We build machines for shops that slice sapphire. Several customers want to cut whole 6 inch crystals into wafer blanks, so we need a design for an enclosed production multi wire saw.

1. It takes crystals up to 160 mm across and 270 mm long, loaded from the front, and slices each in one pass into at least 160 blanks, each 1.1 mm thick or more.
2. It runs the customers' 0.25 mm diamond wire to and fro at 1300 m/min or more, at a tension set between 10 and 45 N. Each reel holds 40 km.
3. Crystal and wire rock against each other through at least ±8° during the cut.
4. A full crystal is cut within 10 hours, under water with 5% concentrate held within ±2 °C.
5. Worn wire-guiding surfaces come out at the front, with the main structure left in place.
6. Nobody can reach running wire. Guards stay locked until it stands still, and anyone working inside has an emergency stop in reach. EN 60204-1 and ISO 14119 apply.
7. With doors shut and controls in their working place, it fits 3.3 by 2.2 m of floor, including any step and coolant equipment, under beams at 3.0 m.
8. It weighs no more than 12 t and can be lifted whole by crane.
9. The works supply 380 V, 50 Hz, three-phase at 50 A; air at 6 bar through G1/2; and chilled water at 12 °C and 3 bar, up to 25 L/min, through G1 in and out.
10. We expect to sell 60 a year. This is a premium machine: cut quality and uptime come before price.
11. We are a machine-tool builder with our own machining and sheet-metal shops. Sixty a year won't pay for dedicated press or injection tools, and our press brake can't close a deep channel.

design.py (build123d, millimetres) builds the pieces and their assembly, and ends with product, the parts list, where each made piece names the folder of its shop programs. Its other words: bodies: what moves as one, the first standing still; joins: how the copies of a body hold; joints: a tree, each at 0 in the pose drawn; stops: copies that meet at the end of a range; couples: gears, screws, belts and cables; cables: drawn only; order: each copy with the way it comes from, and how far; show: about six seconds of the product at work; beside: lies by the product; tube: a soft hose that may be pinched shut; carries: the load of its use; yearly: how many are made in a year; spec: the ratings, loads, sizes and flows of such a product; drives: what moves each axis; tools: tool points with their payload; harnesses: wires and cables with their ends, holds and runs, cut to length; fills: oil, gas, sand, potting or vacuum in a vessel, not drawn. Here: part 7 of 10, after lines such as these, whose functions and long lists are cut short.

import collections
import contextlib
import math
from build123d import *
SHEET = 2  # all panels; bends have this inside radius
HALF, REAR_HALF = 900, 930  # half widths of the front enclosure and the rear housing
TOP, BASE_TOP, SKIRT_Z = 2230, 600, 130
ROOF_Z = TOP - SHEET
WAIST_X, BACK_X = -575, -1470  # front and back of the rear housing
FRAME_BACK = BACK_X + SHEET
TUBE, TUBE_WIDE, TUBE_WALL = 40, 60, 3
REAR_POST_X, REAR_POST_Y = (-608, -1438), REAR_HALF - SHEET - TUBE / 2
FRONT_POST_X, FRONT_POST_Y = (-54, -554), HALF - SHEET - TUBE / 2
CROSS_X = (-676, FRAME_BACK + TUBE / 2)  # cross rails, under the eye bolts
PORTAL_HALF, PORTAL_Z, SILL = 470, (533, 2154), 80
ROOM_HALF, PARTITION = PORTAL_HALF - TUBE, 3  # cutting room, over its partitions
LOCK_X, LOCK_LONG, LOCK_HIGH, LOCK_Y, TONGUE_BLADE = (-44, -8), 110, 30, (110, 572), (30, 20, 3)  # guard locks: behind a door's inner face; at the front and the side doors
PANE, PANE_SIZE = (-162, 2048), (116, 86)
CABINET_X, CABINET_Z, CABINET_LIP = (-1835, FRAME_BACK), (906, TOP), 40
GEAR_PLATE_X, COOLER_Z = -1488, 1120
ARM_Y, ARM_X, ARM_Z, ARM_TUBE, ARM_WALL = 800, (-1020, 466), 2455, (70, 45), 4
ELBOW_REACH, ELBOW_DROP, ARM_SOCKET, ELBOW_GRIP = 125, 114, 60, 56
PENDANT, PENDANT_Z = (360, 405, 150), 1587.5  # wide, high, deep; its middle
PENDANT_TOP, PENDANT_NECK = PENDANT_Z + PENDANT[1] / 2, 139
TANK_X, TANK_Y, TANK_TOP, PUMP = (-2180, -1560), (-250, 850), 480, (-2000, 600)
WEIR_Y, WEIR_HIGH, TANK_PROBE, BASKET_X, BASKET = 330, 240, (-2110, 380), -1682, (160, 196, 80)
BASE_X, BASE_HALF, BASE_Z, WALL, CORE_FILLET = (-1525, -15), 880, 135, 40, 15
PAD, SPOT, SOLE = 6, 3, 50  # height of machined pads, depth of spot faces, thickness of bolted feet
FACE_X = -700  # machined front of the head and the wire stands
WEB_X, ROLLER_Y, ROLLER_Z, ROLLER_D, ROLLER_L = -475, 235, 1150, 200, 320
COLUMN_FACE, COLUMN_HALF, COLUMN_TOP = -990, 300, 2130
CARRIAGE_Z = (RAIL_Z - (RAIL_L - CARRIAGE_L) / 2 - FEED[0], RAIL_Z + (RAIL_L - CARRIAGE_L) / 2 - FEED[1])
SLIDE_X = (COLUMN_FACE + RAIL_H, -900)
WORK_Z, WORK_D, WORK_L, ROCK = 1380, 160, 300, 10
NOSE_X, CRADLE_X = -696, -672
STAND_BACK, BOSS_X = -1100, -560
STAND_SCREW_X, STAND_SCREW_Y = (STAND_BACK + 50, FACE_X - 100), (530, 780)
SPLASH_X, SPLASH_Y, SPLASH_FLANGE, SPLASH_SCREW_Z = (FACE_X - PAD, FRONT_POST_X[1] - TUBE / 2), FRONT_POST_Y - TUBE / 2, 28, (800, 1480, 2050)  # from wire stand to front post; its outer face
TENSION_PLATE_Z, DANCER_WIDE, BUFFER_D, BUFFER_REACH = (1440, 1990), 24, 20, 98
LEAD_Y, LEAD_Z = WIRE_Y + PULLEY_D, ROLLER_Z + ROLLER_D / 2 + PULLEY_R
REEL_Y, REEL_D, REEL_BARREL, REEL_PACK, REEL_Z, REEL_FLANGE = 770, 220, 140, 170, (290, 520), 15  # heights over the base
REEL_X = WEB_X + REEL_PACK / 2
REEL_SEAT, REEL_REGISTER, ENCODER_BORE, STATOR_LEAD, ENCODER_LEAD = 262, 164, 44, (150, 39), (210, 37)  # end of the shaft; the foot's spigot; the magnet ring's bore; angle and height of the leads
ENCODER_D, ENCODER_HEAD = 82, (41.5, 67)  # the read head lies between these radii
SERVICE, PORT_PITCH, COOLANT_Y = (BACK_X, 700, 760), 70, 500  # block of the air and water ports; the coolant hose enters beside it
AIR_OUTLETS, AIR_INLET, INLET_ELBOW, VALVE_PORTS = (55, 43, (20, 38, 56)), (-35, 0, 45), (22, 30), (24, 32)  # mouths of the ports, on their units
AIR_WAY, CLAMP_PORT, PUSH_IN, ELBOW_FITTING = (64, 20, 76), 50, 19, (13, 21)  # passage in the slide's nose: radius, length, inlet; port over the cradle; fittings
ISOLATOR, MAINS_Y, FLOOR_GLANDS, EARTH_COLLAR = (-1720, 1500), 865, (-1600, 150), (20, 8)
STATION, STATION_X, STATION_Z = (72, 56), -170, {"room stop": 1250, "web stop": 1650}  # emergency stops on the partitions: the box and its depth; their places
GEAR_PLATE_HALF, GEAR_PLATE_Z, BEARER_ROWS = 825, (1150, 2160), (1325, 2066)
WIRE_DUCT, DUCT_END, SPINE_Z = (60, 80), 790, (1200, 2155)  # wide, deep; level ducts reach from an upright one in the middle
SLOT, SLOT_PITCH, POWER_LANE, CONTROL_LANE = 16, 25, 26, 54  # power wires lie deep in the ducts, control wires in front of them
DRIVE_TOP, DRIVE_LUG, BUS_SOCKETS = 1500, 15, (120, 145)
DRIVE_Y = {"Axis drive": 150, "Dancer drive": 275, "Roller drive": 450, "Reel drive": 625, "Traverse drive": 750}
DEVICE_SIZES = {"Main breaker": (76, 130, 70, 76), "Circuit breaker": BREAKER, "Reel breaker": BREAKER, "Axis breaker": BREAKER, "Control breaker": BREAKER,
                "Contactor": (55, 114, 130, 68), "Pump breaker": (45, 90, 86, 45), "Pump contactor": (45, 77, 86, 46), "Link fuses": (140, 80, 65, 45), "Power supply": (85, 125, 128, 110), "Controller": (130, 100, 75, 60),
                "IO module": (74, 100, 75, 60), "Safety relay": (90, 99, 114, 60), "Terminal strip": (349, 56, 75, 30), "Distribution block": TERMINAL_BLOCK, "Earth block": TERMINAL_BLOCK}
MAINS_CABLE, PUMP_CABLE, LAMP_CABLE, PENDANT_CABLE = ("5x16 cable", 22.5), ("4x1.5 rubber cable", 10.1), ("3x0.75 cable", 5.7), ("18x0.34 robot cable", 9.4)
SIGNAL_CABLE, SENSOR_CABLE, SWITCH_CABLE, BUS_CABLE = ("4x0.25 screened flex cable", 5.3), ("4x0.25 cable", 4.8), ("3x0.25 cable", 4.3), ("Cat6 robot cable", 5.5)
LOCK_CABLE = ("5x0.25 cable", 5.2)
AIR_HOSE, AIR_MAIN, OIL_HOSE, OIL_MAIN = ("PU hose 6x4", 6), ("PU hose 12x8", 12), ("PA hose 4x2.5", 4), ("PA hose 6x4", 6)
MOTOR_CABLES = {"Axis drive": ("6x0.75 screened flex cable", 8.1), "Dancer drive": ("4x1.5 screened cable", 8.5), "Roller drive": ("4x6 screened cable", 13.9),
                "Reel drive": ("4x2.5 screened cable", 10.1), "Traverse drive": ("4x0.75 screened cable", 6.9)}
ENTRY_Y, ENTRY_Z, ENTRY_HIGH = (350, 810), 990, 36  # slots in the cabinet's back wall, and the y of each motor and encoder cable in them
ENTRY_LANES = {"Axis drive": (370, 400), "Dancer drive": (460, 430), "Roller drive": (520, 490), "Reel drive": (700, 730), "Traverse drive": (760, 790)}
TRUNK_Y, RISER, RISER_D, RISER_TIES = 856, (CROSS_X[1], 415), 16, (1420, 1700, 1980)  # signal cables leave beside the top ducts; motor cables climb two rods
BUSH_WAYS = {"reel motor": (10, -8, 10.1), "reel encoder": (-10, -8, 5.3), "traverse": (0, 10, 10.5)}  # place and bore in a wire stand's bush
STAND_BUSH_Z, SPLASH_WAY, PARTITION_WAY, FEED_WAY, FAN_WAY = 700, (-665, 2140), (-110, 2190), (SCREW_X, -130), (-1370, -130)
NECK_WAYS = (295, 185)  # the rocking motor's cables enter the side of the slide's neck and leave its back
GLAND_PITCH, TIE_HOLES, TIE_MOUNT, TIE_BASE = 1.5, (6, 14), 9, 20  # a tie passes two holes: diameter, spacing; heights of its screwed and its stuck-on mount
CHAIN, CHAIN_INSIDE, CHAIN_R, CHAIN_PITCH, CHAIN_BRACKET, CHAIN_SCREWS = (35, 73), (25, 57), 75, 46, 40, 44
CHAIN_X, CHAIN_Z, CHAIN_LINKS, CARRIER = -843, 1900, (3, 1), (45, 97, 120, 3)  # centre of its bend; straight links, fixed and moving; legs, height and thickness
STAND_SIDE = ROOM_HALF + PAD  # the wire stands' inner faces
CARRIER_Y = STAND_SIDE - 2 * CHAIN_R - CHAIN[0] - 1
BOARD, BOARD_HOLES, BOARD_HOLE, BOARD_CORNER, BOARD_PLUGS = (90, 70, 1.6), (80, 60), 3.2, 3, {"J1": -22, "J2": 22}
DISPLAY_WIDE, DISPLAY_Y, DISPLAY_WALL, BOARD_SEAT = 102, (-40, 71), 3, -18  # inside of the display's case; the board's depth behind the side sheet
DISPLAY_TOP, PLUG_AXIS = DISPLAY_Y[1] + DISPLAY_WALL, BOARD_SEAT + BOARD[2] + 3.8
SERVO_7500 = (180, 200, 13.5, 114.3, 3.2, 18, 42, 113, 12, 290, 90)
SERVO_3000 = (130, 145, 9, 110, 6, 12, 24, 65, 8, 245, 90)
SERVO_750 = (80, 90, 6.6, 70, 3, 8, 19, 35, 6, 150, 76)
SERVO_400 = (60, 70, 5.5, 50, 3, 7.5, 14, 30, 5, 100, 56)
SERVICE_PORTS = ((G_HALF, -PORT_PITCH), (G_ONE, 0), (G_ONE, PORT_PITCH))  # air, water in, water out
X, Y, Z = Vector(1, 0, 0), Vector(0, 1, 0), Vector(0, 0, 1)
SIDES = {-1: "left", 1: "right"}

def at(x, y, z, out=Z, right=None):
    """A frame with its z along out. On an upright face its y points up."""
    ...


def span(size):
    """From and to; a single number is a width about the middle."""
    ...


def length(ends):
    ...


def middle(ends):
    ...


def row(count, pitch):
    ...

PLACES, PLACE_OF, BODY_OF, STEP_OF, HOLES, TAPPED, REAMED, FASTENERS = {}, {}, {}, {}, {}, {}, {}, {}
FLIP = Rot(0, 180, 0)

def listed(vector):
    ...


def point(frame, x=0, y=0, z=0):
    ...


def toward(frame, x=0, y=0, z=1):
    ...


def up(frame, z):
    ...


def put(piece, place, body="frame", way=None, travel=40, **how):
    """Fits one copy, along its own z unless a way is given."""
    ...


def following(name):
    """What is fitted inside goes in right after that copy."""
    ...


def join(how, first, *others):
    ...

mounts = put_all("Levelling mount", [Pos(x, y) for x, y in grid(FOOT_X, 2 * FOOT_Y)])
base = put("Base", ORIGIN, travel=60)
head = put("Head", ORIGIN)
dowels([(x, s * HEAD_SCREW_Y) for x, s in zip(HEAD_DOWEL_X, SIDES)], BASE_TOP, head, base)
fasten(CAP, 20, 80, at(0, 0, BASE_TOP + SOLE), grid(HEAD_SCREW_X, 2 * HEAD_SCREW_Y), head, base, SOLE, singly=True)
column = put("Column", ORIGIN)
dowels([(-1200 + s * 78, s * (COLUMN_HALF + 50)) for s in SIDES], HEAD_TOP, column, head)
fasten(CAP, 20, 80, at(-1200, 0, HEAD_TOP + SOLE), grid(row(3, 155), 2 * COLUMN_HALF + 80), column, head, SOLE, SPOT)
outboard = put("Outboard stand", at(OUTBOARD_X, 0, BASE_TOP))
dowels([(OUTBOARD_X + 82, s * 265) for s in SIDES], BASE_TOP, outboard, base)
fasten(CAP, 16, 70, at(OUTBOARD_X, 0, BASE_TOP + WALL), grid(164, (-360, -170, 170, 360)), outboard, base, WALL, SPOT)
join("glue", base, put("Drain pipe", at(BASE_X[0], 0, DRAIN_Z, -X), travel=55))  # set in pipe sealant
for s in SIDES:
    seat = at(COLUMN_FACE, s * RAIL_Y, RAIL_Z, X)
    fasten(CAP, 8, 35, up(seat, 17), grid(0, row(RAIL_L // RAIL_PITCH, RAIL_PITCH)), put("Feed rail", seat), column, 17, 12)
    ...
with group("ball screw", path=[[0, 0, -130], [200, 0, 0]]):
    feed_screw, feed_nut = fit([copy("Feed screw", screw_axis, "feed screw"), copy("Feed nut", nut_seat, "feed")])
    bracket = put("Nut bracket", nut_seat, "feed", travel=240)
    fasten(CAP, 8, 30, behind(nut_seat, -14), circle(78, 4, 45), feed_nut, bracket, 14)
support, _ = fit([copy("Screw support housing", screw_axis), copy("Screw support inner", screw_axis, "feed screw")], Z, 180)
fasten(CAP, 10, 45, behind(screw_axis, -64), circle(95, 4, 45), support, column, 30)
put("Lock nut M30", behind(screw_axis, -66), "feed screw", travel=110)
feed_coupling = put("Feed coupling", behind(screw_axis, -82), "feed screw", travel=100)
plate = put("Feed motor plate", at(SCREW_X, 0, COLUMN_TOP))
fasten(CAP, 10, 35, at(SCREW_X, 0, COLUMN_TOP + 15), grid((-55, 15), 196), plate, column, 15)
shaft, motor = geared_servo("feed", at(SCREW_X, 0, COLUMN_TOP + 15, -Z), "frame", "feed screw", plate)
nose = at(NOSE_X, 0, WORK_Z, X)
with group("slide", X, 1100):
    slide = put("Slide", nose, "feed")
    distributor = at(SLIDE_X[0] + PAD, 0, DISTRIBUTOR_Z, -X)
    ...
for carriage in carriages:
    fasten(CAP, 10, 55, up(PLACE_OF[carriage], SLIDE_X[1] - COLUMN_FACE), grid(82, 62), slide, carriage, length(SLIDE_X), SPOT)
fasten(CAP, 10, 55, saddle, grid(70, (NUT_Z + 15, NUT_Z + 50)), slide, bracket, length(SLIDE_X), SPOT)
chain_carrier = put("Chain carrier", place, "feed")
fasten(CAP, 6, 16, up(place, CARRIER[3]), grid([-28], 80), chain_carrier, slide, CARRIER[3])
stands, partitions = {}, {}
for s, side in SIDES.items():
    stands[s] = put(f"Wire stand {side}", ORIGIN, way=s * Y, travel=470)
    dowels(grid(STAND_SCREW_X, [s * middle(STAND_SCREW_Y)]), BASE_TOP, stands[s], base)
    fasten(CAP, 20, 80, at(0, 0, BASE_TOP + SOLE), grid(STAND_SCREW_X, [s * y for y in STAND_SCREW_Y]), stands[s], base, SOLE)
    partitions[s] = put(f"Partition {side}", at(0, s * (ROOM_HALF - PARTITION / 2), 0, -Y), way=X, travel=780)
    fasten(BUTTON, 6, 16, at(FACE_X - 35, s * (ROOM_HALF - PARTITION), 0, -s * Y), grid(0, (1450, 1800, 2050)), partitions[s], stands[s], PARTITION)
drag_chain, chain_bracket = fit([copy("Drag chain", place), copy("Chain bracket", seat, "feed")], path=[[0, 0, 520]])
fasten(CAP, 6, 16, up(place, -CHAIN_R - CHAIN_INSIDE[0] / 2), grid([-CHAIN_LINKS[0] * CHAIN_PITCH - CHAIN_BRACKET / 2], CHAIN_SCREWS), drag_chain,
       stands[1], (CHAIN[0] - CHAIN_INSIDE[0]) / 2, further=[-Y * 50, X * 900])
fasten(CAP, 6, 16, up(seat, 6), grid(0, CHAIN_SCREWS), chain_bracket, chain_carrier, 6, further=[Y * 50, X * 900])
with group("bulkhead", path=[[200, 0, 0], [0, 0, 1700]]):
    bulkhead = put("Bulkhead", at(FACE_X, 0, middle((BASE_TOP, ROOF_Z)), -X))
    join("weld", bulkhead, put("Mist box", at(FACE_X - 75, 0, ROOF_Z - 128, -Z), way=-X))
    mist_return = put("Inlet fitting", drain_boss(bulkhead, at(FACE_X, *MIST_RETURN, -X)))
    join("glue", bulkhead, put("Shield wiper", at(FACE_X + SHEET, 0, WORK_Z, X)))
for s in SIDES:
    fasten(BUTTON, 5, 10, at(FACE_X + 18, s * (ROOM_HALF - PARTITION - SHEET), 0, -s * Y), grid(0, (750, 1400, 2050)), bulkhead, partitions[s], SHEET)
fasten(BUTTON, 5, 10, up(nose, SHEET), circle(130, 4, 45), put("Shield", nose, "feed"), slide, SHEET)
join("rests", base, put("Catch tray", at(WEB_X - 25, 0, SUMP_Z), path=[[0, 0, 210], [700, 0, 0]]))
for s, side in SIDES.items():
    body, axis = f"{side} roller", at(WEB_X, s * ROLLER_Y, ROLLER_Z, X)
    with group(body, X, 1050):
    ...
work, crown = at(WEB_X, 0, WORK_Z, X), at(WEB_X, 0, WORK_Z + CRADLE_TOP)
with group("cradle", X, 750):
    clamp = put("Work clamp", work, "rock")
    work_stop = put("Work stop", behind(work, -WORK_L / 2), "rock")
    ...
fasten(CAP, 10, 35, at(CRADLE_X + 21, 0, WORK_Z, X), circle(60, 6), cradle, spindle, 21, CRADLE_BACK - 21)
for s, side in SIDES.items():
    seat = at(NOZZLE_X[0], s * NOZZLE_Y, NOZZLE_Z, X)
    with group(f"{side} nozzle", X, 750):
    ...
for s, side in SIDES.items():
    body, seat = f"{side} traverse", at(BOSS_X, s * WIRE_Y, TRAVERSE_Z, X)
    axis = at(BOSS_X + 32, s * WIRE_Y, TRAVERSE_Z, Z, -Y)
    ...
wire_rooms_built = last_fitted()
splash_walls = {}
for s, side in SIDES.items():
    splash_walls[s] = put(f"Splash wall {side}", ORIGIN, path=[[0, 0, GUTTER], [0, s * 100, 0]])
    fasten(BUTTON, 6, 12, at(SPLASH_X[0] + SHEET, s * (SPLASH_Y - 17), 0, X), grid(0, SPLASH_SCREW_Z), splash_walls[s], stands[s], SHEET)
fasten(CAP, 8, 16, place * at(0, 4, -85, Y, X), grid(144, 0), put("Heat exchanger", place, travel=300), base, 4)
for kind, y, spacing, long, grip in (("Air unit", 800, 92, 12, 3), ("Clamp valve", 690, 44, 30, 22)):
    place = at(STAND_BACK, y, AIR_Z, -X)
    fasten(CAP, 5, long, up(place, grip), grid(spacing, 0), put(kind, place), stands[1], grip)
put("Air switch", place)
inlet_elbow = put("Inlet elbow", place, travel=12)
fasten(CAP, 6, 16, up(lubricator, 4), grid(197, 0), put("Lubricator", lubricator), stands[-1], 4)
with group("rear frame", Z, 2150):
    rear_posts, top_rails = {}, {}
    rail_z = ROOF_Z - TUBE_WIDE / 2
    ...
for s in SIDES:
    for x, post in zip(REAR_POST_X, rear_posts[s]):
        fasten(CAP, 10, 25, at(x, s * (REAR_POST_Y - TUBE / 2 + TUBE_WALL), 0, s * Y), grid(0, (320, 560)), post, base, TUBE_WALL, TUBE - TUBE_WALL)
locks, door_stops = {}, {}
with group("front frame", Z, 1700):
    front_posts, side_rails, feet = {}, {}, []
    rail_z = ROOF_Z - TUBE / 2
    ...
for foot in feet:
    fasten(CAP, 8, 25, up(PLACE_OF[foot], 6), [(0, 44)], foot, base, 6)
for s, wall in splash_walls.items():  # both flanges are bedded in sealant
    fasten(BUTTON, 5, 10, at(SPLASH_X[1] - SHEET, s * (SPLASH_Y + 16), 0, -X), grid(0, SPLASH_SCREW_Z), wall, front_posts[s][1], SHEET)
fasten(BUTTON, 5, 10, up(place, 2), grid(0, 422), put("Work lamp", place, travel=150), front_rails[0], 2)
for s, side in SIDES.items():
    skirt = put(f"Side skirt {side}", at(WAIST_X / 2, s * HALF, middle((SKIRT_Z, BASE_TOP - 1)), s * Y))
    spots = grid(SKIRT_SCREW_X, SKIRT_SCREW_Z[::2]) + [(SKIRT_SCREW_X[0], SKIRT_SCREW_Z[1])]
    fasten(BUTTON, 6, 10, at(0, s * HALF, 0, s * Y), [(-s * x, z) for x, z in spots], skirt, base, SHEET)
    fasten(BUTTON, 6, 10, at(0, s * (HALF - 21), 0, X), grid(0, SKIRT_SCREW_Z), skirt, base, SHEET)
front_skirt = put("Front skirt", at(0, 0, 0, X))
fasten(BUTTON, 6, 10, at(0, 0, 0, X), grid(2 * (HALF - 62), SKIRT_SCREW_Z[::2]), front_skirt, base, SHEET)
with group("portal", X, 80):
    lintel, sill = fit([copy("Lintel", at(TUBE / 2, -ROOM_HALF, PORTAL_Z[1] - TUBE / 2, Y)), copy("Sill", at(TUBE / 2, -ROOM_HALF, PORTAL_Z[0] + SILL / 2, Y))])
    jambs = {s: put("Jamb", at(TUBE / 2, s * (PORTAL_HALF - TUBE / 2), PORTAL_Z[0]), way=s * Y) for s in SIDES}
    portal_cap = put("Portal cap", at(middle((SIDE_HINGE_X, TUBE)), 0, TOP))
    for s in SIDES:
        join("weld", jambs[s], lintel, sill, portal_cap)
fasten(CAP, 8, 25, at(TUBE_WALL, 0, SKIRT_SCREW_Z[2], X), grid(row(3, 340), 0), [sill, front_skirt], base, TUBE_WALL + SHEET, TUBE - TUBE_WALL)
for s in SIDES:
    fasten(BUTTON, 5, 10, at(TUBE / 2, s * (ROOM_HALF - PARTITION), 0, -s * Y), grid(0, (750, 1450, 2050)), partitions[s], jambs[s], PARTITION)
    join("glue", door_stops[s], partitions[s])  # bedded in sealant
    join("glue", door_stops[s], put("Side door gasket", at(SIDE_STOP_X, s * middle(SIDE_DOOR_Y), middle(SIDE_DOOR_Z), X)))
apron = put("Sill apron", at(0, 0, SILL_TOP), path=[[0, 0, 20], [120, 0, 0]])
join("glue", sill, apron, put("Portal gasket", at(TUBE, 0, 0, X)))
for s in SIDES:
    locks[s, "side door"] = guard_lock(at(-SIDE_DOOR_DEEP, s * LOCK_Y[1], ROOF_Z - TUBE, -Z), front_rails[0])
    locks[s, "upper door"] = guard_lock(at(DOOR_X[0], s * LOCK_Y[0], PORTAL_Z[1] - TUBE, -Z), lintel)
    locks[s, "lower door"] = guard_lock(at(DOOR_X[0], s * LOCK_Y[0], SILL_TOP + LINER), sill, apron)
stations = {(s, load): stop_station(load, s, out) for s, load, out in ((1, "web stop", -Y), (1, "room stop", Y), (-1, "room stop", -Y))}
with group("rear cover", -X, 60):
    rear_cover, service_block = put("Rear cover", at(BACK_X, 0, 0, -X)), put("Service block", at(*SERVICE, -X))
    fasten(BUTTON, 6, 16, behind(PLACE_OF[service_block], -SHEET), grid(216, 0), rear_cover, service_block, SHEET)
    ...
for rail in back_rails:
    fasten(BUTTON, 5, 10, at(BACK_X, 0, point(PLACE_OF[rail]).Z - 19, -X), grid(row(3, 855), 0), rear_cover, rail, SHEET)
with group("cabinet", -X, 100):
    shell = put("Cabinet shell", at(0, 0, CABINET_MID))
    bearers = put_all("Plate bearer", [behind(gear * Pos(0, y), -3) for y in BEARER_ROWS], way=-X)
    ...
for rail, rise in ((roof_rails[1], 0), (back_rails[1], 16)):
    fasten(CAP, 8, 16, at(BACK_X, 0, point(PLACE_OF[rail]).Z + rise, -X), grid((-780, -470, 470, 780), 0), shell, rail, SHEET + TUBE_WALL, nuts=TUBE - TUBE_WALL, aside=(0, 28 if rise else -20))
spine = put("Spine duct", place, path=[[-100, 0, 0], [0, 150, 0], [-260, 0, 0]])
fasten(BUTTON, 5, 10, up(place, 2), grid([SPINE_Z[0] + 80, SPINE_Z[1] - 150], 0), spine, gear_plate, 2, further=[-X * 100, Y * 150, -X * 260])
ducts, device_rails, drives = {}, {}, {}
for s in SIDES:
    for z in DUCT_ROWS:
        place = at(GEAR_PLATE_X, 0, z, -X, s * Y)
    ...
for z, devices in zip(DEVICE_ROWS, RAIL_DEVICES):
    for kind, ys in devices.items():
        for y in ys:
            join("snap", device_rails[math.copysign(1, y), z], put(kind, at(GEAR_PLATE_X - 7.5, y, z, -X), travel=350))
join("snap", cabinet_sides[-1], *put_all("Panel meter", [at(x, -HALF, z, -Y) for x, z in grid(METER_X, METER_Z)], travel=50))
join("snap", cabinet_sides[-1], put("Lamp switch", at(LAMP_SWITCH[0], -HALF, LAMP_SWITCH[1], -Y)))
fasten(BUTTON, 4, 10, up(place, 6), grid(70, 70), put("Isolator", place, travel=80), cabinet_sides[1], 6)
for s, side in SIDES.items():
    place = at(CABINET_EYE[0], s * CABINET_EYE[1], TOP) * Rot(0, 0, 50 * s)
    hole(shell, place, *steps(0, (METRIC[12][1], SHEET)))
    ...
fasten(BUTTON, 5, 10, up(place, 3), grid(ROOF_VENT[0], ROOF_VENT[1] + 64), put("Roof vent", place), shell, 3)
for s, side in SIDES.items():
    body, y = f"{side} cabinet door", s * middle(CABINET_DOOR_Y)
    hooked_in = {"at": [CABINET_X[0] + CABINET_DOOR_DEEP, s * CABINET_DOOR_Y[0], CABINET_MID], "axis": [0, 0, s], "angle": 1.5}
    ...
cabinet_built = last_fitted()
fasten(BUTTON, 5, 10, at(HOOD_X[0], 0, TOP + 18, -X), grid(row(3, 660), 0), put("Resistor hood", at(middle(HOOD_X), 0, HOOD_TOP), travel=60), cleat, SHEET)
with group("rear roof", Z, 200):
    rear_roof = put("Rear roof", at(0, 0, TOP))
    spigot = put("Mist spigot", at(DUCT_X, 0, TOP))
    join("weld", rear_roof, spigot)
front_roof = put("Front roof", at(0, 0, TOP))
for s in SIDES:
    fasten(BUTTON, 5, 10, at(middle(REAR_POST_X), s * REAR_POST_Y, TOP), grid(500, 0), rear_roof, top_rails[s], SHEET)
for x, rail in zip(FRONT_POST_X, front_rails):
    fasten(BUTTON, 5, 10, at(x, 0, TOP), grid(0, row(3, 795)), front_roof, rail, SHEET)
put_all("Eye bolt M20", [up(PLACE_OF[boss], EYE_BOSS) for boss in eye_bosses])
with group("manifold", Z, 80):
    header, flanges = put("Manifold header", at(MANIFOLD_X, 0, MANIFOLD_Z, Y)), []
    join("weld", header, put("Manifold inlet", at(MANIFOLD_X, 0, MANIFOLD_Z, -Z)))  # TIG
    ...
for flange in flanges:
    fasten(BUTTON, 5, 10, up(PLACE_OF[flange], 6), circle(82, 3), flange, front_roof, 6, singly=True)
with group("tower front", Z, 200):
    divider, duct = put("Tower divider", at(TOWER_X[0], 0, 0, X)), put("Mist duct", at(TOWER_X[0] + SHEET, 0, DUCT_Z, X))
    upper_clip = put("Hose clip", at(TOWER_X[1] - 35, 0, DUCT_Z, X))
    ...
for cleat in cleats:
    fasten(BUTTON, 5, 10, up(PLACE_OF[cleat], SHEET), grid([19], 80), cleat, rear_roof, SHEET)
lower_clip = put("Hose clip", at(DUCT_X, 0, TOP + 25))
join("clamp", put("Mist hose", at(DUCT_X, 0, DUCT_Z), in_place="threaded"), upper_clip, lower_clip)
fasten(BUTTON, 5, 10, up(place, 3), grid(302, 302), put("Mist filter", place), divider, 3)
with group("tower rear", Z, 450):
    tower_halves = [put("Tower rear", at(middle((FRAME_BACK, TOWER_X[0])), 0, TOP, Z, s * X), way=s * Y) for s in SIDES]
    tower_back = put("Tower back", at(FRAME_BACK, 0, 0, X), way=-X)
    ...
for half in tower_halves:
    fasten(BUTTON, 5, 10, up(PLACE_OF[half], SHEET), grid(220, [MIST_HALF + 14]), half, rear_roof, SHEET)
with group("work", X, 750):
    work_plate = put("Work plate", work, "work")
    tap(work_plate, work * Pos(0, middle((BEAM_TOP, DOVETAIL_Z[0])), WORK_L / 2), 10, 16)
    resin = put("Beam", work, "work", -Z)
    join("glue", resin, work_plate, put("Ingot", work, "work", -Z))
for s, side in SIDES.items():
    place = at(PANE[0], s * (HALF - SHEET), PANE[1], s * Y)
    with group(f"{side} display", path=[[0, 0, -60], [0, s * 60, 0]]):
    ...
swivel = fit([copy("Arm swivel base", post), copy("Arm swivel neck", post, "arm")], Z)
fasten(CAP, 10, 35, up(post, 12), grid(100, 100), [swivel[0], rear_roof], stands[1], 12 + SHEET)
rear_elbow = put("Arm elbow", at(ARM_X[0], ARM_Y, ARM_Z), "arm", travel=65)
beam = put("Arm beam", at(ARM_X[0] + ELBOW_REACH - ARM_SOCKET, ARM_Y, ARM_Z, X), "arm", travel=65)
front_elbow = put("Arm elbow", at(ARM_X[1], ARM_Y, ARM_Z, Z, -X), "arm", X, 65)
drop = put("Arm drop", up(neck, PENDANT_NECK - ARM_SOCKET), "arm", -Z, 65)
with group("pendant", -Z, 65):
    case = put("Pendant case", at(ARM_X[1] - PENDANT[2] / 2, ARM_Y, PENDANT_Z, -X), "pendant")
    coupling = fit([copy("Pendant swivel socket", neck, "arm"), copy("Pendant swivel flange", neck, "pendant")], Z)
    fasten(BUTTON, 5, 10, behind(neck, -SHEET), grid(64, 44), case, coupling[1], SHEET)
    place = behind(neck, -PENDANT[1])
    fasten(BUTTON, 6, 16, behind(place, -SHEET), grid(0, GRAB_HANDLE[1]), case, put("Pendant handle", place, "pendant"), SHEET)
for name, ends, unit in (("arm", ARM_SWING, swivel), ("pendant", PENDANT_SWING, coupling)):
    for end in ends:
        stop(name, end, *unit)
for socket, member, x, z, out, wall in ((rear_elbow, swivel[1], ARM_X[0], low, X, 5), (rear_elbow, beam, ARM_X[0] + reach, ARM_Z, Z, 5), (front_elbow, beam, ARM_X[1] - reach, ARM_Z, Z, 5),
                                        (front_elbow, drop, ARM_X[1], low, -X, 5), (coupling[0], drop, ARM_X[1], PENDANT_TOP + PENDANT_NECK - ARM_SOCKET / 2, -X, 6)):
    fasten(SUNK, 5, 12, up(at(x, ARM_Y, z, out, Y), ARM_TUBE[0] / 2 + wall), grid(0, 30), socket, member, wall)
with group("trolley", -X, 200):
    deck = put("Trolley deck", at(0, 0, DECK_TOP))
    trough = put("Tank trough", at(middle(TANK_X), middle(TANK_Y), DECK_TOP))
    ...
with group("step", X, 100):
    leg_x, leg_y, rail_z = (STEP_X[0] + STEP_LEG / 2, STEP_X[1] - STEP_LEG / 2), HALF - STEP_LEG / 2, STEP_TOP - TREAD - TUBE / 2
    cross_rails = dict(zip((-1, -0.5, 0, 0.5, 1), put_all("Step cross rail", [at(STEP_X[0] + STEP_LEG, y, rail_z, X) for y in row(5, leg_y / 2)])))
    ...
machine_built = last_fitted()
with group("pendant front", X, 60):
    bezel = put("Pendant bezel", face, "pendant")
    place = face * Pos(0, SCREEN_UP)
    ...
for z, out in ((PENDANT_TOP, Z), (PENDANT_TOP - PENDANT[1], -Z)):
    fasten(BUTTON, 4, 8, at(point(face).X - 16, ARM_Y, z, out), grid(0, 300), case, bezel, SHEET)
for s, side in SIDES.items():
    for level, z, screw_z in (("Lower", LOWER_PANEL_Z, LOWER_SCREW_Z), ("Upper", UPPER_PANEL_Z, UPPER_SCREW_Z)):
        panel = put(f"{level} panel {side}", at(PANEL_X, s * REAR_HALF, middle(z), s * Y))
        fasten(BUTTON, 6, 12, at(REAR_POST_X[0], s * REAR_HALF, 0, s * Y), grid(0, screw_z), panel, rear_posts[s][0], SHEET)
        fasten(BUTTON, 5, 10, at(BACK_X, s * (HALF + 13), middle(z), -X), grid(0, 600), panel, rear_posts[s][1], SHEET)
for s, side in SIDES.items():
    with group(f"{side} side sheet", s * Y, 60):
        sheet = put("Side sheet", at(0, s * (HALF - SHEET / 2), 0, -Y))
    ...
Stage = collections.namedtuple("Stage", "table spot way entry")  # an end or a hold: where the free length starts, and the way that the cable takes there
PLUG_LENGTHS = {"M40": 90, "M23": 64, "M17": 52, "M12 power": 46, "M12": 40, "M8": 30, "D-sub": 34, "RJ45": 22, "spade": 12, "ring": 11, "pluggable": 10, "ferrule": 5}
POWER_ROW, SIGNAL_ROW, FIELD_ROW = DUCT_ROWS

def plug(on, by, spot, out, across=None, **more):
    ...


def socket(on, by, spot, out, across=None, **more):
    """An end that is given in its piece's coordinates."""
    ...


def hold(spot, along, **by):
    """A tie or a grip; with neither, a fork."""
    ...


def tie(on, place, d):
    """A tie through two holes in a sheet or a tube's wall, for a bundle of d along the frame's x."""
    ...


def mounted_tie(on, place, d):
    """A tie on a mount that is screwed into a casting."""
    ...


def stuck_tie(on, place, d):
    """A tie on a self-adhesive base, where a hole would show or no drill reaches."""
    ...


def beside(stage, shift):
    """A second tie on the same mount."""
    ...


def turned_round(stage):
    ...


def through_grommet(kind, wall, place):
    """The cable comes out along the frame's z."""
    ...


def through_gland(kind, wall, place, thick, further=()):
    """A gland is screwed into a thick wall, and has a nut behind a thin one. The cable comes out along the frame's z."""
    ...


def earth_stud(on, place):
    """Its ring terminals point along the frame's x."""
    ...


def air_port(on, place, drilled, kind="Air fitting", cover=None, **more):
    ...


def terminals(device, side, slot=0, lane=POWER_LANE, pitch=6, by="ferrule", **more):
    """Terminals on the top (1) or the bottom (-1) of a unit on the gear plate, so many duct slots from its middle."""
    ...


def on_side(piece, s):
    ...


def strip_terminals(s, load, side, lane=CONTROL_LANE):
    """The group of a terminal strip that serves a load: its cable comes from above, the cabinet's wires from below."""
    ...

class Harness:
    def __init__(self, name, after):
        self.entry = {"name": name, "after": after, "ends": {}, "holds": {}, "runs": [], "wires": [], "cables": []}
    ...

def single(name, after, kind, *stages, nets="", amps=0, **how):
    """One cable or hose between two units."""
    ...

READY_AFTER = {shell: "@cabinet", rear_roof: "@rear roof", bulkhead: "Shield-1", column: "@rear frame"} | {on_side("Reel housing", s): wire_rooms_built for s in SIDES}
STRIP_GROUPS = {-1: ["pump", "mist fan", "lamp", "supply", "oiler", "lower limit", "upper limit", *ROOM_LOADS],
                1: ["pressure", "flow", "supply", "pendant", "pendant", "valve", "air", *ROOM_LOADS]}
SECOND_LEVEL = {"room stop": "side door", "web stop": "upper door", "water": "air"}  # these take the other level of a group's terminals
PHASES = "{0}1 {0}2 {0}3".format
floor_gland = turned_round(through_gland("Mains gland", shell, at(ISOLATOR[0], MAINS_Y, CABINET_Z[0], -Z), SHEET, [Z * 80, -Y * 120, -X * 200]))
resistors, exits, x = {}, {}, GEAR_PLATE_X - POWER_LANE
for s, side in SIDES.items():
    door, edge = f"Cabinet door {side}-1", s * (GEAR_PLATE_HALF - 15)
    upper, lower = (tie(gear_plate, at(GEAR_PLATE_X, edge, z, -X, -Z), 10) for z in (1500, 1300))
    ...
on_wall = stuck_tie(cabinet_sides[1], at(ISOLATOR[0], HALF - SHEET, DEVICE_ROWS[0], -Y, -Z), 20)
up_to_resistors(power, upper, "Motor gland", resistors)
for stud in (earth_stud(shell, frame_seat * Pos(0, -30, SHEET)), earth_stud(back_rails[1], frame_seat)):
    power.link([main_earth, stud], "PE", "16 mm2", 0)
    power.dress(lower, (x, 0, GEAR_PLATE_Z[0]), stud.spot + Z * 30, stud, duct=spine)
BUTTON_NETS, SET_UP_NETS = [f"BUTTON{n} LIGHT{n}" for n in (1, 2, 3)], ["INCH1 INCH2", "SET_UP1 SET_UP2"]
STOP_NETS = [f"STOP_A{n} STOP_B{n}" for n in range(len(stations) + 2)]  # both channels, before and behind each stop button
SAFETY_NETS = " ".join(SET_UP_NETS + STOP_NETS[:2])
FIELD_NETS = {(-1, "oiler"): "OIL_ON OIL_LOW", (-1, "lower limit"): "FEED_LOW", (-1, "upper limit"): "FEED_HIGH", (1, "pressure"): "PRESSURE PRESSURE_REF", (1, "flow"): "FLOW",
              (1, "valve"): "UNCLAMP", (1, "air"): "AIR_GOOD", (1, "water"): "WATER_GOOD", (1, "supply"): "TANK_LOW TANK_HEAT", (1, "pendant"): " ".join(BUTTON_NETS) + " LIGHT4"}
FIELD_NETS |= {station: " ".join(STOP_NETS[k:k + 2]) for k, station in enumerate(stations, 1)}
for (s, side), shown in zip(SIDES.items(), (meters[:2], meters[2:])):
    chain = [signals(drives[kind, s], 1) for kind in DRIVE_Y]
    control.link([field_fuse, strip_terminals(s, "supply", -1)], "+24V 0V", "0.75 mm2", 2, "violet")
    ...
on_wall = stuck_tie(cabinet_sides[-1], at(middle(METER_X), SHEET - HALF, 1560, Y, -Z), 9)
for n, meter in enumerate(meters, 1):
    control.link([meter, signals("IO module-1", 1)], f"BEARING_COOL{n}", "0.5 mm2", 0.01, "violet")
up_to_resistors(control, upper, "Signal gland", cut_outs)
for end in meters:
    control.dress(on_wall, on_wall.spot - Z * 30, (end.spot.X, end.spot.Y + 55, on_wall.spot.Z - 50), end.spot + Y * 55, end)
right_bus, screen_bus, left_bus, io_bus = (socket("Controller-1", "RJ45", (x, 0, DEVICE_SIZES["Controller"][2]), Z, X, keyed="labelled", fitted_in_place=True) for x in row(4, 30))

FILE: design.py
for (s, side), source in zip(SIDES.items(), (left_bus, right_bus)):
    for kind in DRIVE_Y:
        bus_in, bus_out = (terminals(drives[kind, s], 1, lane=lane, by="RJ45", keyed="labelled") for lane in BUS_SOCKETS)
        crest = (source.spot + bus_in.spot) / 2 + source.way * 55
        single(f"Bus to {side} {kind.lower()}", cabinet_built, BUS_CABLE, source, crest, bus_in)
        source = bus_out
for name in ("IO module-2", "IO module-1"):
    bus_in, bus_out = (socket(name, "RJ45", (0, y, DEVICE_SIZES["IO module"][2]), Z, X, keyed="labelled") for y in row(2, 30))
    single(f"Bus to {name}", cabinet_built, BUS_CABLE, io_bus, (io_bus.spot + bus_in.spot) / 2 - X * 45, bus_in)
    io_bus = bus_out


# Motors
def motor_cables(kind, s, ends, amps, harnesses):
    """The motor and encoder cables of a drive, laid as far as the cabinet's back wall. Gives their grips there."""
    name, grips = f"{SIDES[s]}_{kind.split()[0]}_".upper(), []
    starts = terminals(drives[kind, s], -1, lane=90, pitch=8), terminals(drives[kind, s], -1, lane=140, by="D-sub 9", fitted_in_place=True)
    cores = ["U", "V", "W", "PE"] + ["HOLD+", "HOLD-"] * (kind == "Axis drive"), ["5V", "GND", "DATA+", "DATA-"]
    for harness, cable, start, end, lane, nets, load in zip(harnesses, (MOTOR_CABLES[kind], SIGNAL_CABLE), starts, ends, ENTRY_LANES[kind], cores, (amps, 0.15)):
        harness.cable(cable, start, end, " ".join(net if net == "PE" else name + net for net in nets), load)
        bend = (start.spot.X + 10, (start.spot.Y + 3 * s * lane) / 4, ENTRY_Z + 70)
        grips.append(harness.lay(start, bend, hold((BACK_X + SHEET / 2, s * lane, ENTRY_Z), X, by=on_side("Entry strip", s))))
    return grips


def motor_ends(case, size, plugs=("lead", "lead"), out=Y):
    square, long, encoder = size[0], size[9], size[10]
    return [socket(case, by, (0, 0.65 * square, z), out) for by, z in zip(plugs, (-0.55 * long, 0.45 * encoder - long))]


for s, side in SIDES.items():
    with following(READY_AFTER[shell]):
        join("snap", shell, put("Entry strip", at(BACK_X, 0, ENTRY_Z, -X, s * Y), travel=12))

    # Rollers: straight through the head's side window
    ends = motor_ends(on_side("Roller motor case", s), SERVO_7500, ("M40 6", "M17 12"))
    harnesses = [Harness(f"{side.title()} roller {what}", machine_built) for what in ("motor", "encoder")]
    for harness, grip, end in zip(harnesses, motor_cables("Roller drive", s, ends, 19, harnesses), ends):
        harness.lay(grip, ((grip.spot.X + 2 * end.spot.X) / 3, grip.spot.Y + s * 15, middle((ENTRY_Z, ROLLER_Z))), end, slack=15)

    # Reel and traverse: through the foot of the wire stand
    harnesses, leads = [Harness(f"{side.title()} {name}", machine_built) for name in BUSH_WAYS], []
    saddle = stuck_tie(stands[s], at(STAND_SCREW_X[0], s * 720, BASE_TOP + SOLE), 0)
    with following(wire_rooms_built):
        bush = put("Stand bush", at(FACE_X - PAD, s * LEAD_Y, STAND_BUSH_Z, X), travel=15)
    join("press", stands[s], bush)
    in_bay = [beside(saddle, (0, x, d / 2)) for x, _, d in BUSH_WAYS.values()]
    in_wall = [harness.lay(tied, hold(point(PLACE_OF[bush], x, y, 1.5), X, by=bush)) for harness, tied, (x, y, _) in zip(harnesses, in_bay, BUSH_WAYS.values())]
    for k, ((angle, z), kind, unit, reach) in enumerate(((STATOR_LEAD, "Motor gland", "Reel stator", 72), (ENCODER_LEAD, "Signal gland", "Encoder head", ENCODER_HEAD[1]))):
        radial = at(REEL_X, s * REEL_Y, BASE_TOP) * Rot(0, 0, angle) * at(0, 0, z, X)
        leads.append(plug(on_side(unit, s), "lead", point(radial, z=reach), toward(radial)))
        harnesses[k].lay(in_wall[k], turned_round(through_gland(kind, on_side("Reel housing", s), up(radial, 100), 20, [Y * toward(radial).Y * 180, X * 700])), leads[k])
    ends = motor_ends(on_side("Traverse motor case", s), SERVO_400)
    for k, grip in zip((0, 1, 2, 2), motor_cables("Reel drive", s, leads, 10, harnesses[:2]) + motor_cables("Traverse drive", s, ends, 2.8, harnesses[2:] * 2)):
        harnesses[k].lay(grip, in_bay[k])
    for end in ends:
        harnesses[2].lay(in_wall[2], end)

    # Dancer: up the riser and into the wire stand
    harness = Harness(f"{side.title()} dancer", machine_built)
    rung = hold((RISER[0], s * (RISER[1] + RISER_D / 2 + 6), RISER_TIES[0] - 30), Z, tie=risers[s])
    in_bay = harness.lay(rung, (-1340, s * 490, 1475), stuck_tie(stands[s], at(STAND_BACK + 40, s * 540, TENSION_PLATE_Z[0]), 14))
    ends = motor_ends(on_side("Dancer motor case", s), SERVO_3000, ("M23 6", "M17 12"))
    for grip, end in zip(motor_cables("Dancer drive", s, ends, 8, [harness] * 2), ends):
        harness.lay(grip, grip.spot + (66, 0, 80), rung)
        harness.lay(in_bay, end.spot + (-170, 0, 0), end.spot + (-70, 0, 75), end)

    # Feed motor (left): up the riser and through the roof. Rocking motor (right): through the drag chain and the slide's neck
    harness = Harness("Feed motor" if s < 0 else "Rocking motor", machine_built)
    rungs = [hold((RISER[0] + RISER_D / 2 + 6, s * RISER[1], z), Z, tie=risers[s]) for z in RISER_TIES]
    leads = motor_ends(on_side("Axis motor case", s), SERVO_750, out=Y if s < 0 else Y + 2 * Z)
    for grip in motor_cables("Axis drive", s, leads, 4.4, [harness] * 2):
        harness.lay(grip, grip.spot + (56, 0, 70), rungs[0], slack=4)
    if s < 0:
        on_column = mounted_tie(column, at(-1150, -150, COLUMN_TOP - PAD), 13.5)
        last = harness.lay(*rungs, (-1385, -370, 2135), on_column, through_grommet("Roof grommet", rear_roof, at(*FEED_WAY, TOP)), hold((*FEED_WAY, TOP + 35), Z))
    else:
        chain_ties = [mounted_tie(stands[s], at(-1000, STAND_SIDE, 1600, -Y, X), 16), mounted_tie(stands[s], at(CHAIN_X, STAND_SIDE, CHAIN_Z - 210, -Y, Z), 16),
                      turned_round(mounted_tie(chain_carrier, at(CHAIN_X, CARRIER_Y, CHAIN_Z - 125, Y, Z), 16))]
        chain_length = round(sum(CHAIN_Z - stage.spot.Z for stage in chain_ties[1:]) + math.pi * CHAIN_R)
        under_saddle = mounted_tie(slide, at(SLIDE_X[1] - 18, 0, CARRIAGE_Z[0] - 50, -Z, -X), 13.5)
        harness.lay(rungs[0], (-1370, 410, 1495), (-1250, 400, 1560), *chain_ties[:2])
        harness.lay(*chain_ties[1:], long=chain_length, chain=True)
        last = harness.lay(chain_ties[2], (-830, 190, 1695), (-810, 80, WORK_Z + NECK_WAYS[0]), (-820, 5, 1615), under_saddle)
    for lead in leads:
        harness.lay(last, lead)


# Sensors and small loads
def field_cable(harness, s, load, kind, end, nets="+24V 0V {}", amps=0.05):
    """A cable from its terminals into the top duct. Gives its first stage and its first corner."""
    k = [*STRIP_GROUPS[s], *SECOND_LEVEL].index(load)
    start = strip_terminals(s, load, 1, CONTROL_LANE - 7 * (k % 3))
    harness.cable(kind, start, end, nets.format(FIELD_NETS.get((s, load))), amps)
    return start, Vector(start.spot.X, start.spot.Y, FIELD_ROW + 20 - 6 * (k // 3))


def trunk_cable(s, load, kind, *stages, alone=None, **how):
    """A cable that leaves the cabinet with its side's trunk, or in a harness of its own; the stages are its own branch."""
    harness, leaving = (alone, stages[0]) if alone else (trunks[s], trunk_exits[s])
    start, corner = field_cable(harness, s, load, kind, harness.lay(*stages), **how)
    harness.dress(start, corner, (corner.X, s * (DUCT_END - 80), corner.Z), (GEAR_PLATE_X - CONTROL_LANE, leaving.spot.Y, leaving.spot.Z), leaving, duct=ducts[s, FIELD_ROW])

def lock_cable(s, door, out, *stages):
    lock = locks[s, door]
    end = plug(lock, "M12 5", point(PLACE_OF[lock], middle(LOCK_X), 0, LOCK_HIGH / 2) + out * (LOCK_LONG / 2), out)
    trunk_cable(s, door, LOCK_CABLE, *stages, end, nets="+24V 0V {} UNLOCK", amps=0.25)


def stop_cable(s, load, *stages):
    trunk_cable(s, load, SENSOR_CABLE, *stages, socket(stations[s, load], "M12 4", (0, STATION[0] / 2, STATION[1] / 2), Y), nets="{}", amps=0.01)


def probe_lead(kind, s):
    return socket(on_side(kind, s), "M8 4", (0, 0, 30), Z)


trunks, trunk_exits = {}, {}
for s, side in SIDES.items():
    inward, room_wall = -s * Y, s * (ROOM_HALF - PARTITION)
    trunk = trunks[s] = Harness(f"{side.title()} signals", machine_built)
    leaving = trunk_exits[s] = through_grommet("Trunk grommet", shell, at(FRAME_BACK, s * TRUNK_Y, FIELD_ROW, X))

    # Under the top rail, past the wire stand and through the splash wall into the wire room
    under_rail = [tie(top_rails[s], at(x, s * REAR_POST_Y, ROOF_Z - TUBE_WIDE, -Z), 20 if x < -900 else 17) for x in (-1280, -1020, -800)]
    in_corner = through_grommet("Room grommet", splash_walls[s], at(SPLASH_WAY[0], s * (SPLASH_Y - SHEET), SPLASH_WAY[1], inward))
    at_rail = tie(front_rails[1], at(FRONT_POST_X[1], s * 770, ROOF_Z - TUBE, -Z), 17)
    in_room = tie(side_rails[s], at(-380, s * FRONT_POST_Y, ROOF_Z - TUBE, -Z), 17)
    trunk.lay(leaving, *under_rail, (-700, s * 903, 2148), in_corner, (-640, s * 795, 2150), at_rail, in_room, cover="ties")

    # Through the wire stand and down its inner face
    on_stand = [mounted_tie(stands[s], at(-785, s * STAND_SIDE, z, inward, -Z), 10 if s < 0 else 6) for z in (1990, 1520)]
    crossing = [(middle((STAND_BACK, FACE_X)) + x, s * y, z) for x, y, z in ((-25, 890, 2090), (0, 800, 2060), (0, 500, 2060), (30, 415, 2070))]
    trunk.lay(under_rail[1], *crossing, *on_stand)
    trunk_cable(s, "cartridge probe", SIGNAL_CABLE, on_stand[1], (-785, s * 420, 1440), (-770, s * 360, 1397), (-742, s * 272, 1398), probe_lead("Cartridge probe", s), nets="{}", amps=0.001)

    # Tension display, and the force sensor's cable to it
    board, place = on_side("Tension board", s), PLACE_OF[on_side("Display case", s)]
    glands, plugs = {}, {}
    for ref, x in BOARD_PLUGS.items():
        glands[ref] = turned_round(through_gland("Signal gland", on_side("Display case", s), place * at(x, DISPLAY_TOP, PLUG_AXIS, Y), DISPLAY_WALL))
        plugs[ref] = Stage("ends", point(place, x, BOARD[1] / 2 + PLUG_LENGTHS["pluggable"], PLUG_AXIS), Z, {"board": board, "ref": ref, "out": listed(Z), "fitted_in_place": True})
    trunk_cable(s, "tension", SIGNAL_CABLE, in_room, glands["J1"].spot + (-38, 0, 44), glands["J1"], plugs["J1"], nets="+24V 0V {}>TENSION {}>0V".format(*FIELD_NETS[s, "tension"].split()))
    bridge = socket(on_side("Force sensor", s), "lead", (0, 19, 22), Y)
    trunk.lay(bridge, tie(front_rails[1], at(FRONT_POST_X[1], s * 700, ROOF_Z - TUBE, -Z, s * Y), 6), in_room, glands["J2"].spot + (-38, 0, 44), glands["J2"], plugs["J2"])
    trunk.cable(SIGNAL_CABLE, bridge, plugs["J2"], "+5V SIG+ SIG- 0V", 0.015)

    # Hatch and side door
    on_case = trunk.lay(in_room, (-260, s * 848, 2165), tie(on_side("Display case", s), at(PANE[0], s * (HALF - SHEET - TUBE - DISPLAY_WALL), 2160, inward, X), 16), cover="ties")
    down_post = [tie(front_posts[s][0], at(FRONT_POST_X[0], s * (FRONT_POST_Y - TUBE / 2), z, inward, -Z), 5) for z in (2040, 1700, 1360)]
    lock_cable(s, "hatch", Z, on_case, *down_post)
    on_rail = trunk.lay(on_case, tie(front_rails[0], at(FRONT_POST_X[0] - TUBE / 2, s * 720, ROOF_Z - TUBE / 2, -X, inward), 14))
    lock_cable(s, "side door", -inward, on_case, (-80, s * 780, 2165))

    # Cutting room: front doors and the floating bearing
    in_wall = trunk.lay(on_rail, through_grommet("Partition grommet", partitions[s], at(PARTITION_WAY[0], room_wall, PARTITION_WAY[1], inward)), cover="ties")
    on_lintel = tie(lintel, at(0, s * 300, PORTAL_Z[1] - TUBE / 2, -X, inward), 5)
    lock_cable(s, "upper door", -inward, in_wall, (-65, s * 365, 2160), on_lintel)
    down_wall = [tie(partitions[s], at(-70, room_wall, z, inward, -Z), 10 if z > 1500 else 5) for z in (2000, 1600, 1180, 760)]
    trunk.lay(in_wall, in_wall.spot + (12, -s * 45, -55), *down_wall[:2])
    trunk_cable(s, "pedestal probe", SIGNAL_CABLE, down_wall[1], (-130, s * 320, 1470), probe_lead("Pedestal probe", s), nets="{}", amps=0.001)
    lock_cable(s, "lower door", -inward, *down_wall[1:], (-35, s * 360, 640))

    # Emergency stops
    on_partition = [mounted_tie(partitions[s], at(STATION_X, s * ROOM_HALF, z, -inward, -Z), 5) for z in (2000, 1750, 1500)]
    stop_cable(s, "room stop", on_rail, (-125, s * 540, 2150), *on_partition)
    if s > 0:
        stop_cable(s, "web stop", down_wall[0])

    # Down the rear post to the oiler or the air units
    down_post = [tie(rear_posts[s][1], at(REAR_POST_X[1] + TIE_HOLES[1], s * (REAR_POST_Y - TUBE / 2), z, inward, -Z), 9) for z in (1980, 1620)]
    trunk.lay(leaving, *down_post)
    if s < 0:
        trunk_cable(s, "oiler", SENSOR_CABLE, down_post[1], socket("Lubricator-1", "M12 4", (20, 70, 115), Z), amps=0.9)
        trunk_cable(s, "lamp", LAMP_CABLE, in_wall, socket("Work lamp-1", "M12 power 3", (0, 200, 14), Y, fitted_in_place=True), nets="LAMP_L LAMP_N PE", amps=0.1)
        lower_limit, upper_limit = (socket(f"Limit sensor-{n}", "M8 3", (-18, 0, 20), -X) for n in (1, 2))
        trunk_cable(s, "lower limit", SWITCH_CABLE, on_stand[1], (-820, -420, 1420), (-930, -375, 1392), lower_limit)
        trunk_cable(s, "upper limit", SWITCH_CABLE, under_rail[1], *crossing[:3], (-915, -420, 2065), upper_limit)
        along_rail = [tie(roof_rails[1], at(CROSS_X[1] + TUBE / 2, y, ROOF_Z - 40, X, inward), 6) for y in (-680, -260)]
        fan_exit = through_grommet("Fan grommet", shell, at(FRAME_BACK, s * (TRUNK_Y - 20), FIELD_ROW + 24, X))
        trunk_cable(s, "mist fan", LAMP_CABLE, fan_exit, fan_exit.spot + (55, 45, 8), *along_rail, through_grommet("Fan grommet", rear_roof, at(*FAN_WAY, TOP)),
                    socket("Mist fan-1", "lead", (-76, -76, 60), -X - Y), alone=Harness("Mist fan", "@tower rear"), nets="AUX3 N PE", amps=0.3)
    else:
        last = trunk.lay(down_post[1], tie(rear_posts[s][1], at(REAR_POST_X[1] + TIE_HOLES[1], s * (REAR_POST_Y - TUBE / 2), 1300, inward, -Z), 9))
        trunk_cable(s, "air", SWITCH_CABLE, last, socket("Air switch-1", "M12 4", (0, 0, 55), Z))
        trunk_cable(s, "valve", SWITCH_CABLE, last, (-1270, 720, 1130), socket("Clamp valve-1", "M8 3", (60, 0, 22), Z), nets="{} 0V", amps=0.13)

# Pendant: the cables twist along both upright axes of the arm, and are gripped in its elbows
trunk, x = trunks[1], GEAR_PLATE_X - CONTROL_LANE - 12
in_elbows = [hold(point(PLACE_OF[name], ELBOW_GRIP), X, by=name) for name in (rear_elbow, front_elbow)]
in_case = stuck_tie(case, at(ARM_X[1] - PENDANT[2] / 2 + SHEET, ARM_Y, PENDANT_TOP - 130, X, -Z), 15)
stripped = Stage("ends", in_case.spot - Z * 110, Z, {"by": "strip", "at": listed(in_case.spot - Z * 110), "along": listed(-Z), "body": "pendant"})
screen_port = socket("Touch screen-1", "RJ45", (50, -70, -55), -Z, X, fitted_in_place=True)
trunk.lay(trunk_exits[1], (ARM_X[0] - 90, ARM_Y, 2100), (ARM_X[0], ARM_Y, 2200), (ARM_X[0], ARM_Y, ARM_Z - 70), in_elbows[0])
trunk.lay(*in_elbows, long=length(ARM_X) - 2 * ELBOW_GRIP)
trunk.lay(in_elbows[1], *[(ARM_X[1], ARM_Y, z) for z in (ARM_Z - 70, ARM_Z - 150, PENDANT_TOP + PENDANT_NECK, PENDANT_TOP)], in_case)
trunk.lay(in_case, screen_port, slack=30)
trunk_cable(1, "pendant", PENDANT_CABLE, in_case, stripped, nets="+24V 0V PE {} " + SAFETY_NETS, amps=0.6)
trunk.cable(BUS_CABLE, screen_bus, screen_port)
trunk.dress(screen_bus, screen_bus.spot - X * 35, (screen_bus.spot.X - 35, 0, screen_bus.spot.Z), (x, 0, SIGNAL_ROW - 60), (x, 0, FIELD_ROW), (x, TRUNK_Y, FIELD_ROW), trunk_exits[1], duct=ducts[1, FIELD_ROW])
buttons = [socket(name, "solder", (0, 0, -35), -Z, X, pitch=3) for name in [f"Push button-{n}" for n in (1, 2, 3)] + ["Inch button-1", "Mode switch-1", "Stop button-1"]]
screen_supply = socket("Touch screen-1", "pluggable 3.81 2", (-50, -85, -55), -Z, X)
stud = earth_stud(case, at(ARM_X[1] - PENDANT[2] / 2 + SHEET, ARM_Y - 90, stripped.spot.Z - 30, X, Y))
trunk.link([stripped, screen_supply, *buttons[:4]], "+24V 0V", "0.34 mm2", 0.6, "brown")
trunk.link(buttons[3:5], "+24V", "0.34 mm2", 0.03, "brown")
for end, nets in zip([*buttons, stud], [*BUTTON_NETS, SET_UP_NETS[0] + " LIGHT4", SET_UP_NETS[1], " ".join(STOP_NETS[:2]), "PE"]):
    trunk.link([stripped, end], nets, "0.34 mm2", 0.03, "white")
for end in (*buttons, screen_supply):
    trunk.lay(turned_round(stripped), end, slack=40, cover="spiral")
trunk.lay(turned_round(stripped), stud, slack=5)

# Coolant trolley: down the spine and through the cabinet's floor, to plugs, so that it can be rolled away
def down_spine(harness, s, start, corner, grip, lane=CONTROL_LANE + 12):
    x = GEAR_PLATE_X - lane
    harness.dress(start, corner, (x, s * 16, corner.Z), (x, s * 16, GEAR_PLATE_Z[0]), grip.spot + Z * 110, grip, duct=spine)


harness = Harness("Pump", machine_built)
grip = through_gland("Motor gland", shell, at(*FLOOR_GLANDS, CABINET_Z[0], -Z), SHEET)
end = harness.lay(grip, (-1720, 330, 690), socket("Coolant pump-1", "M12 power 4", (95, -40, 190), -Y, fitted_in_place=True))
down_spine(harness, -1, *field_cable(harness, -1, "pump", PUMP_CABLE, end, PHASES("PUMP") + " PE", 1.9), grip)
harness, meter, gauge = Harness("Coolant sensors", machine_built), PLACE_OF["Flow meter-1"], PLACE_OF["Pressure switch-1"]
grip = through_gland("Conduit gland", shell, at(FLOOR_GLANDS[0], -FLOOR_GLANDS[1], CABINET_Z[0], -Z), SHEET)
on_lid = tie(tank_lid, at(point(gauge).X, TANK_Y[0] + 50, TANK_TOP + PARTITION, Z, -Y), 16)
end = harness.lay(grip, (-1720, -100, 720), (-1980, -60, 610), on_lid, point(gauge, 0, 250, 200), point(gauge, 0, 60, 240), socket("Pressure switch-1", "M12 4", (0, 0, 140), Z), cover="conduit 12")
down_spine(harness, 1, *field_cable(harness, 1, "pressure", SIGNAL_CABLE, end), grip)
end = harness.lay(on_lid, (-1960, -350, 480), plug("Flow meter-1", "M8 3", point(meter, z=60) + Y * 37, Y))
down_spine(harness, 1, *field_cable(harness, 1, "flow", SWITCH_CABLE, end), grip)
x, y = TANK_PROBE
end = harness.lay(on_lid, (x + 55, TANK_Y[0] - 10, TANK_TOP + 12), *[tie(tank_lid, at(x, along, TANK_TOP + PARTITION, Z, Y), 5) for along in (TANK_Y[0] + 70, y - 220)], (x, y - 50, TANK_TOP + 105),
                  socket("Tank probe-1", "M8 4", (0, 0, 30), Z))
down_spine(harness, 1, *field_cable(harness, 1, "supply", SENSOR_CABLE, end), grip)

# The cooling water's flow switch takes the same way
harness = Harness("Water switch", machine_built)
grip = through_gland("Signal gland", shell, at(FLOOR_GLANDS[0] + 60, FLOOR_GLANDS[1] - 60, CABINET_Z[0], -Z), SHEET)
on_cover = stuck_tie(rear_cover, at(BACK_X, 400, SERVICE[2] + 70, -X, Y), 5)
end = harness.lay(grip, (-1520, 170, 830), on_cover, socket(water_switch, "M12 4", (15, 0, 40), X))
down_spine(harness, 1, *field_cable(harness, 1, "water", SENSOR_CABLE, end), grip, CONTROL_LANE - 7)

# Air: from the service block to the filter and regulator, and on to the cartridges' seals and, through the valve, to the work clamp
with following(service_block):
    fitting = put("Inlet fitting", PLACE_OF[service_block] * Pos(SERVICE_PORTS[0][1], 0) * FLIP, travel=12)
single("Air supply", machine_built, AIR_MAIN, socket(fitting, "fitting", (0, 0, 26), Z), (-1250, 835, 800), socket(inlet_elbow, "fitting", (0, *INLET_ELBOW[::-1]), Y))
outlets = [socket("Air unit-1", "fitting", (*AIR_OUTLETS[:2], z), Y) for z in AIR_OUTLETS[2]]
valve_in, valve_out = (socket("Clamp valve-1", "fitting", (x, VALVE_PORTS[1], 11), Y, after=machine_built) for x in span(VALVE_PORTS[0]))
single("Valve air", machine_built, AIR_HOSE, outlets[2], (outlets[2].spot + valve_in.spot) / 2 + Z * 40, valve_in)
into_slide = air_port(slide, nose * at(0, AIR_WAY[2], -AIR_WAY[1], Y), AIR_WAY[2] - AIR_WAY[0] + 4)
from_slide = air_port(slide, nose * Pos(0, AIR_WAY[0]), AIR_WAY[1] + 4, "Air elbow", "Shield-1")
at_clamp = air_port(cylinder[0], crown * at(-49, 0, CLAMP_PORT, -X), 12, after=machine_built)
single("Cradle air", "Air elbow-1", AIR_HOSE, from_slide, from_slide.spot + Z * 150, at_clamp.spot + (-80, 0, 12), at_clamp)
harness = Harness("Clamp air", "Drag chain-1")
on_rim = mounted_tie(stands[1], at(STAND_BACK, STAND_SIDE + WALL / 2 + 3, 1270, -X, Z), 12)
lane = [beside(stage, shift) for stage, shift in zip(chain_ties, ((0, 4, -11), (11, 4, 0), (11, -4, 0)))]
harness.lay(valve_out, beside(on_rim, (3, -9, 0)), (-1116, 445, 1480), (-1090, 422, 1570), *lane[:2])
harness.lay(*lane[1:], long=chain_length + 12, chain=True)
on_neck = mounted_tie(slide, at(NOSE_X - 34, 0, WORK_Z + 220, X, -Z), 6)
harness.cable(AIR_HOSE, valve_out, harness.lay(lane[2], (-790, 210, 1690), (-720, 90, 1680), on_neck, into_slide))
harness = Harness("Purge air", machine_built)
ways = {1: [(-1124, 432, 1345), (-1085, 405, 1355)], -1: [(-1170, 430, 1520), (-1255, 290, 1592), (-1255, -290, 1592), (-1215, -350, 1490)]}  # the left hose passes through the column
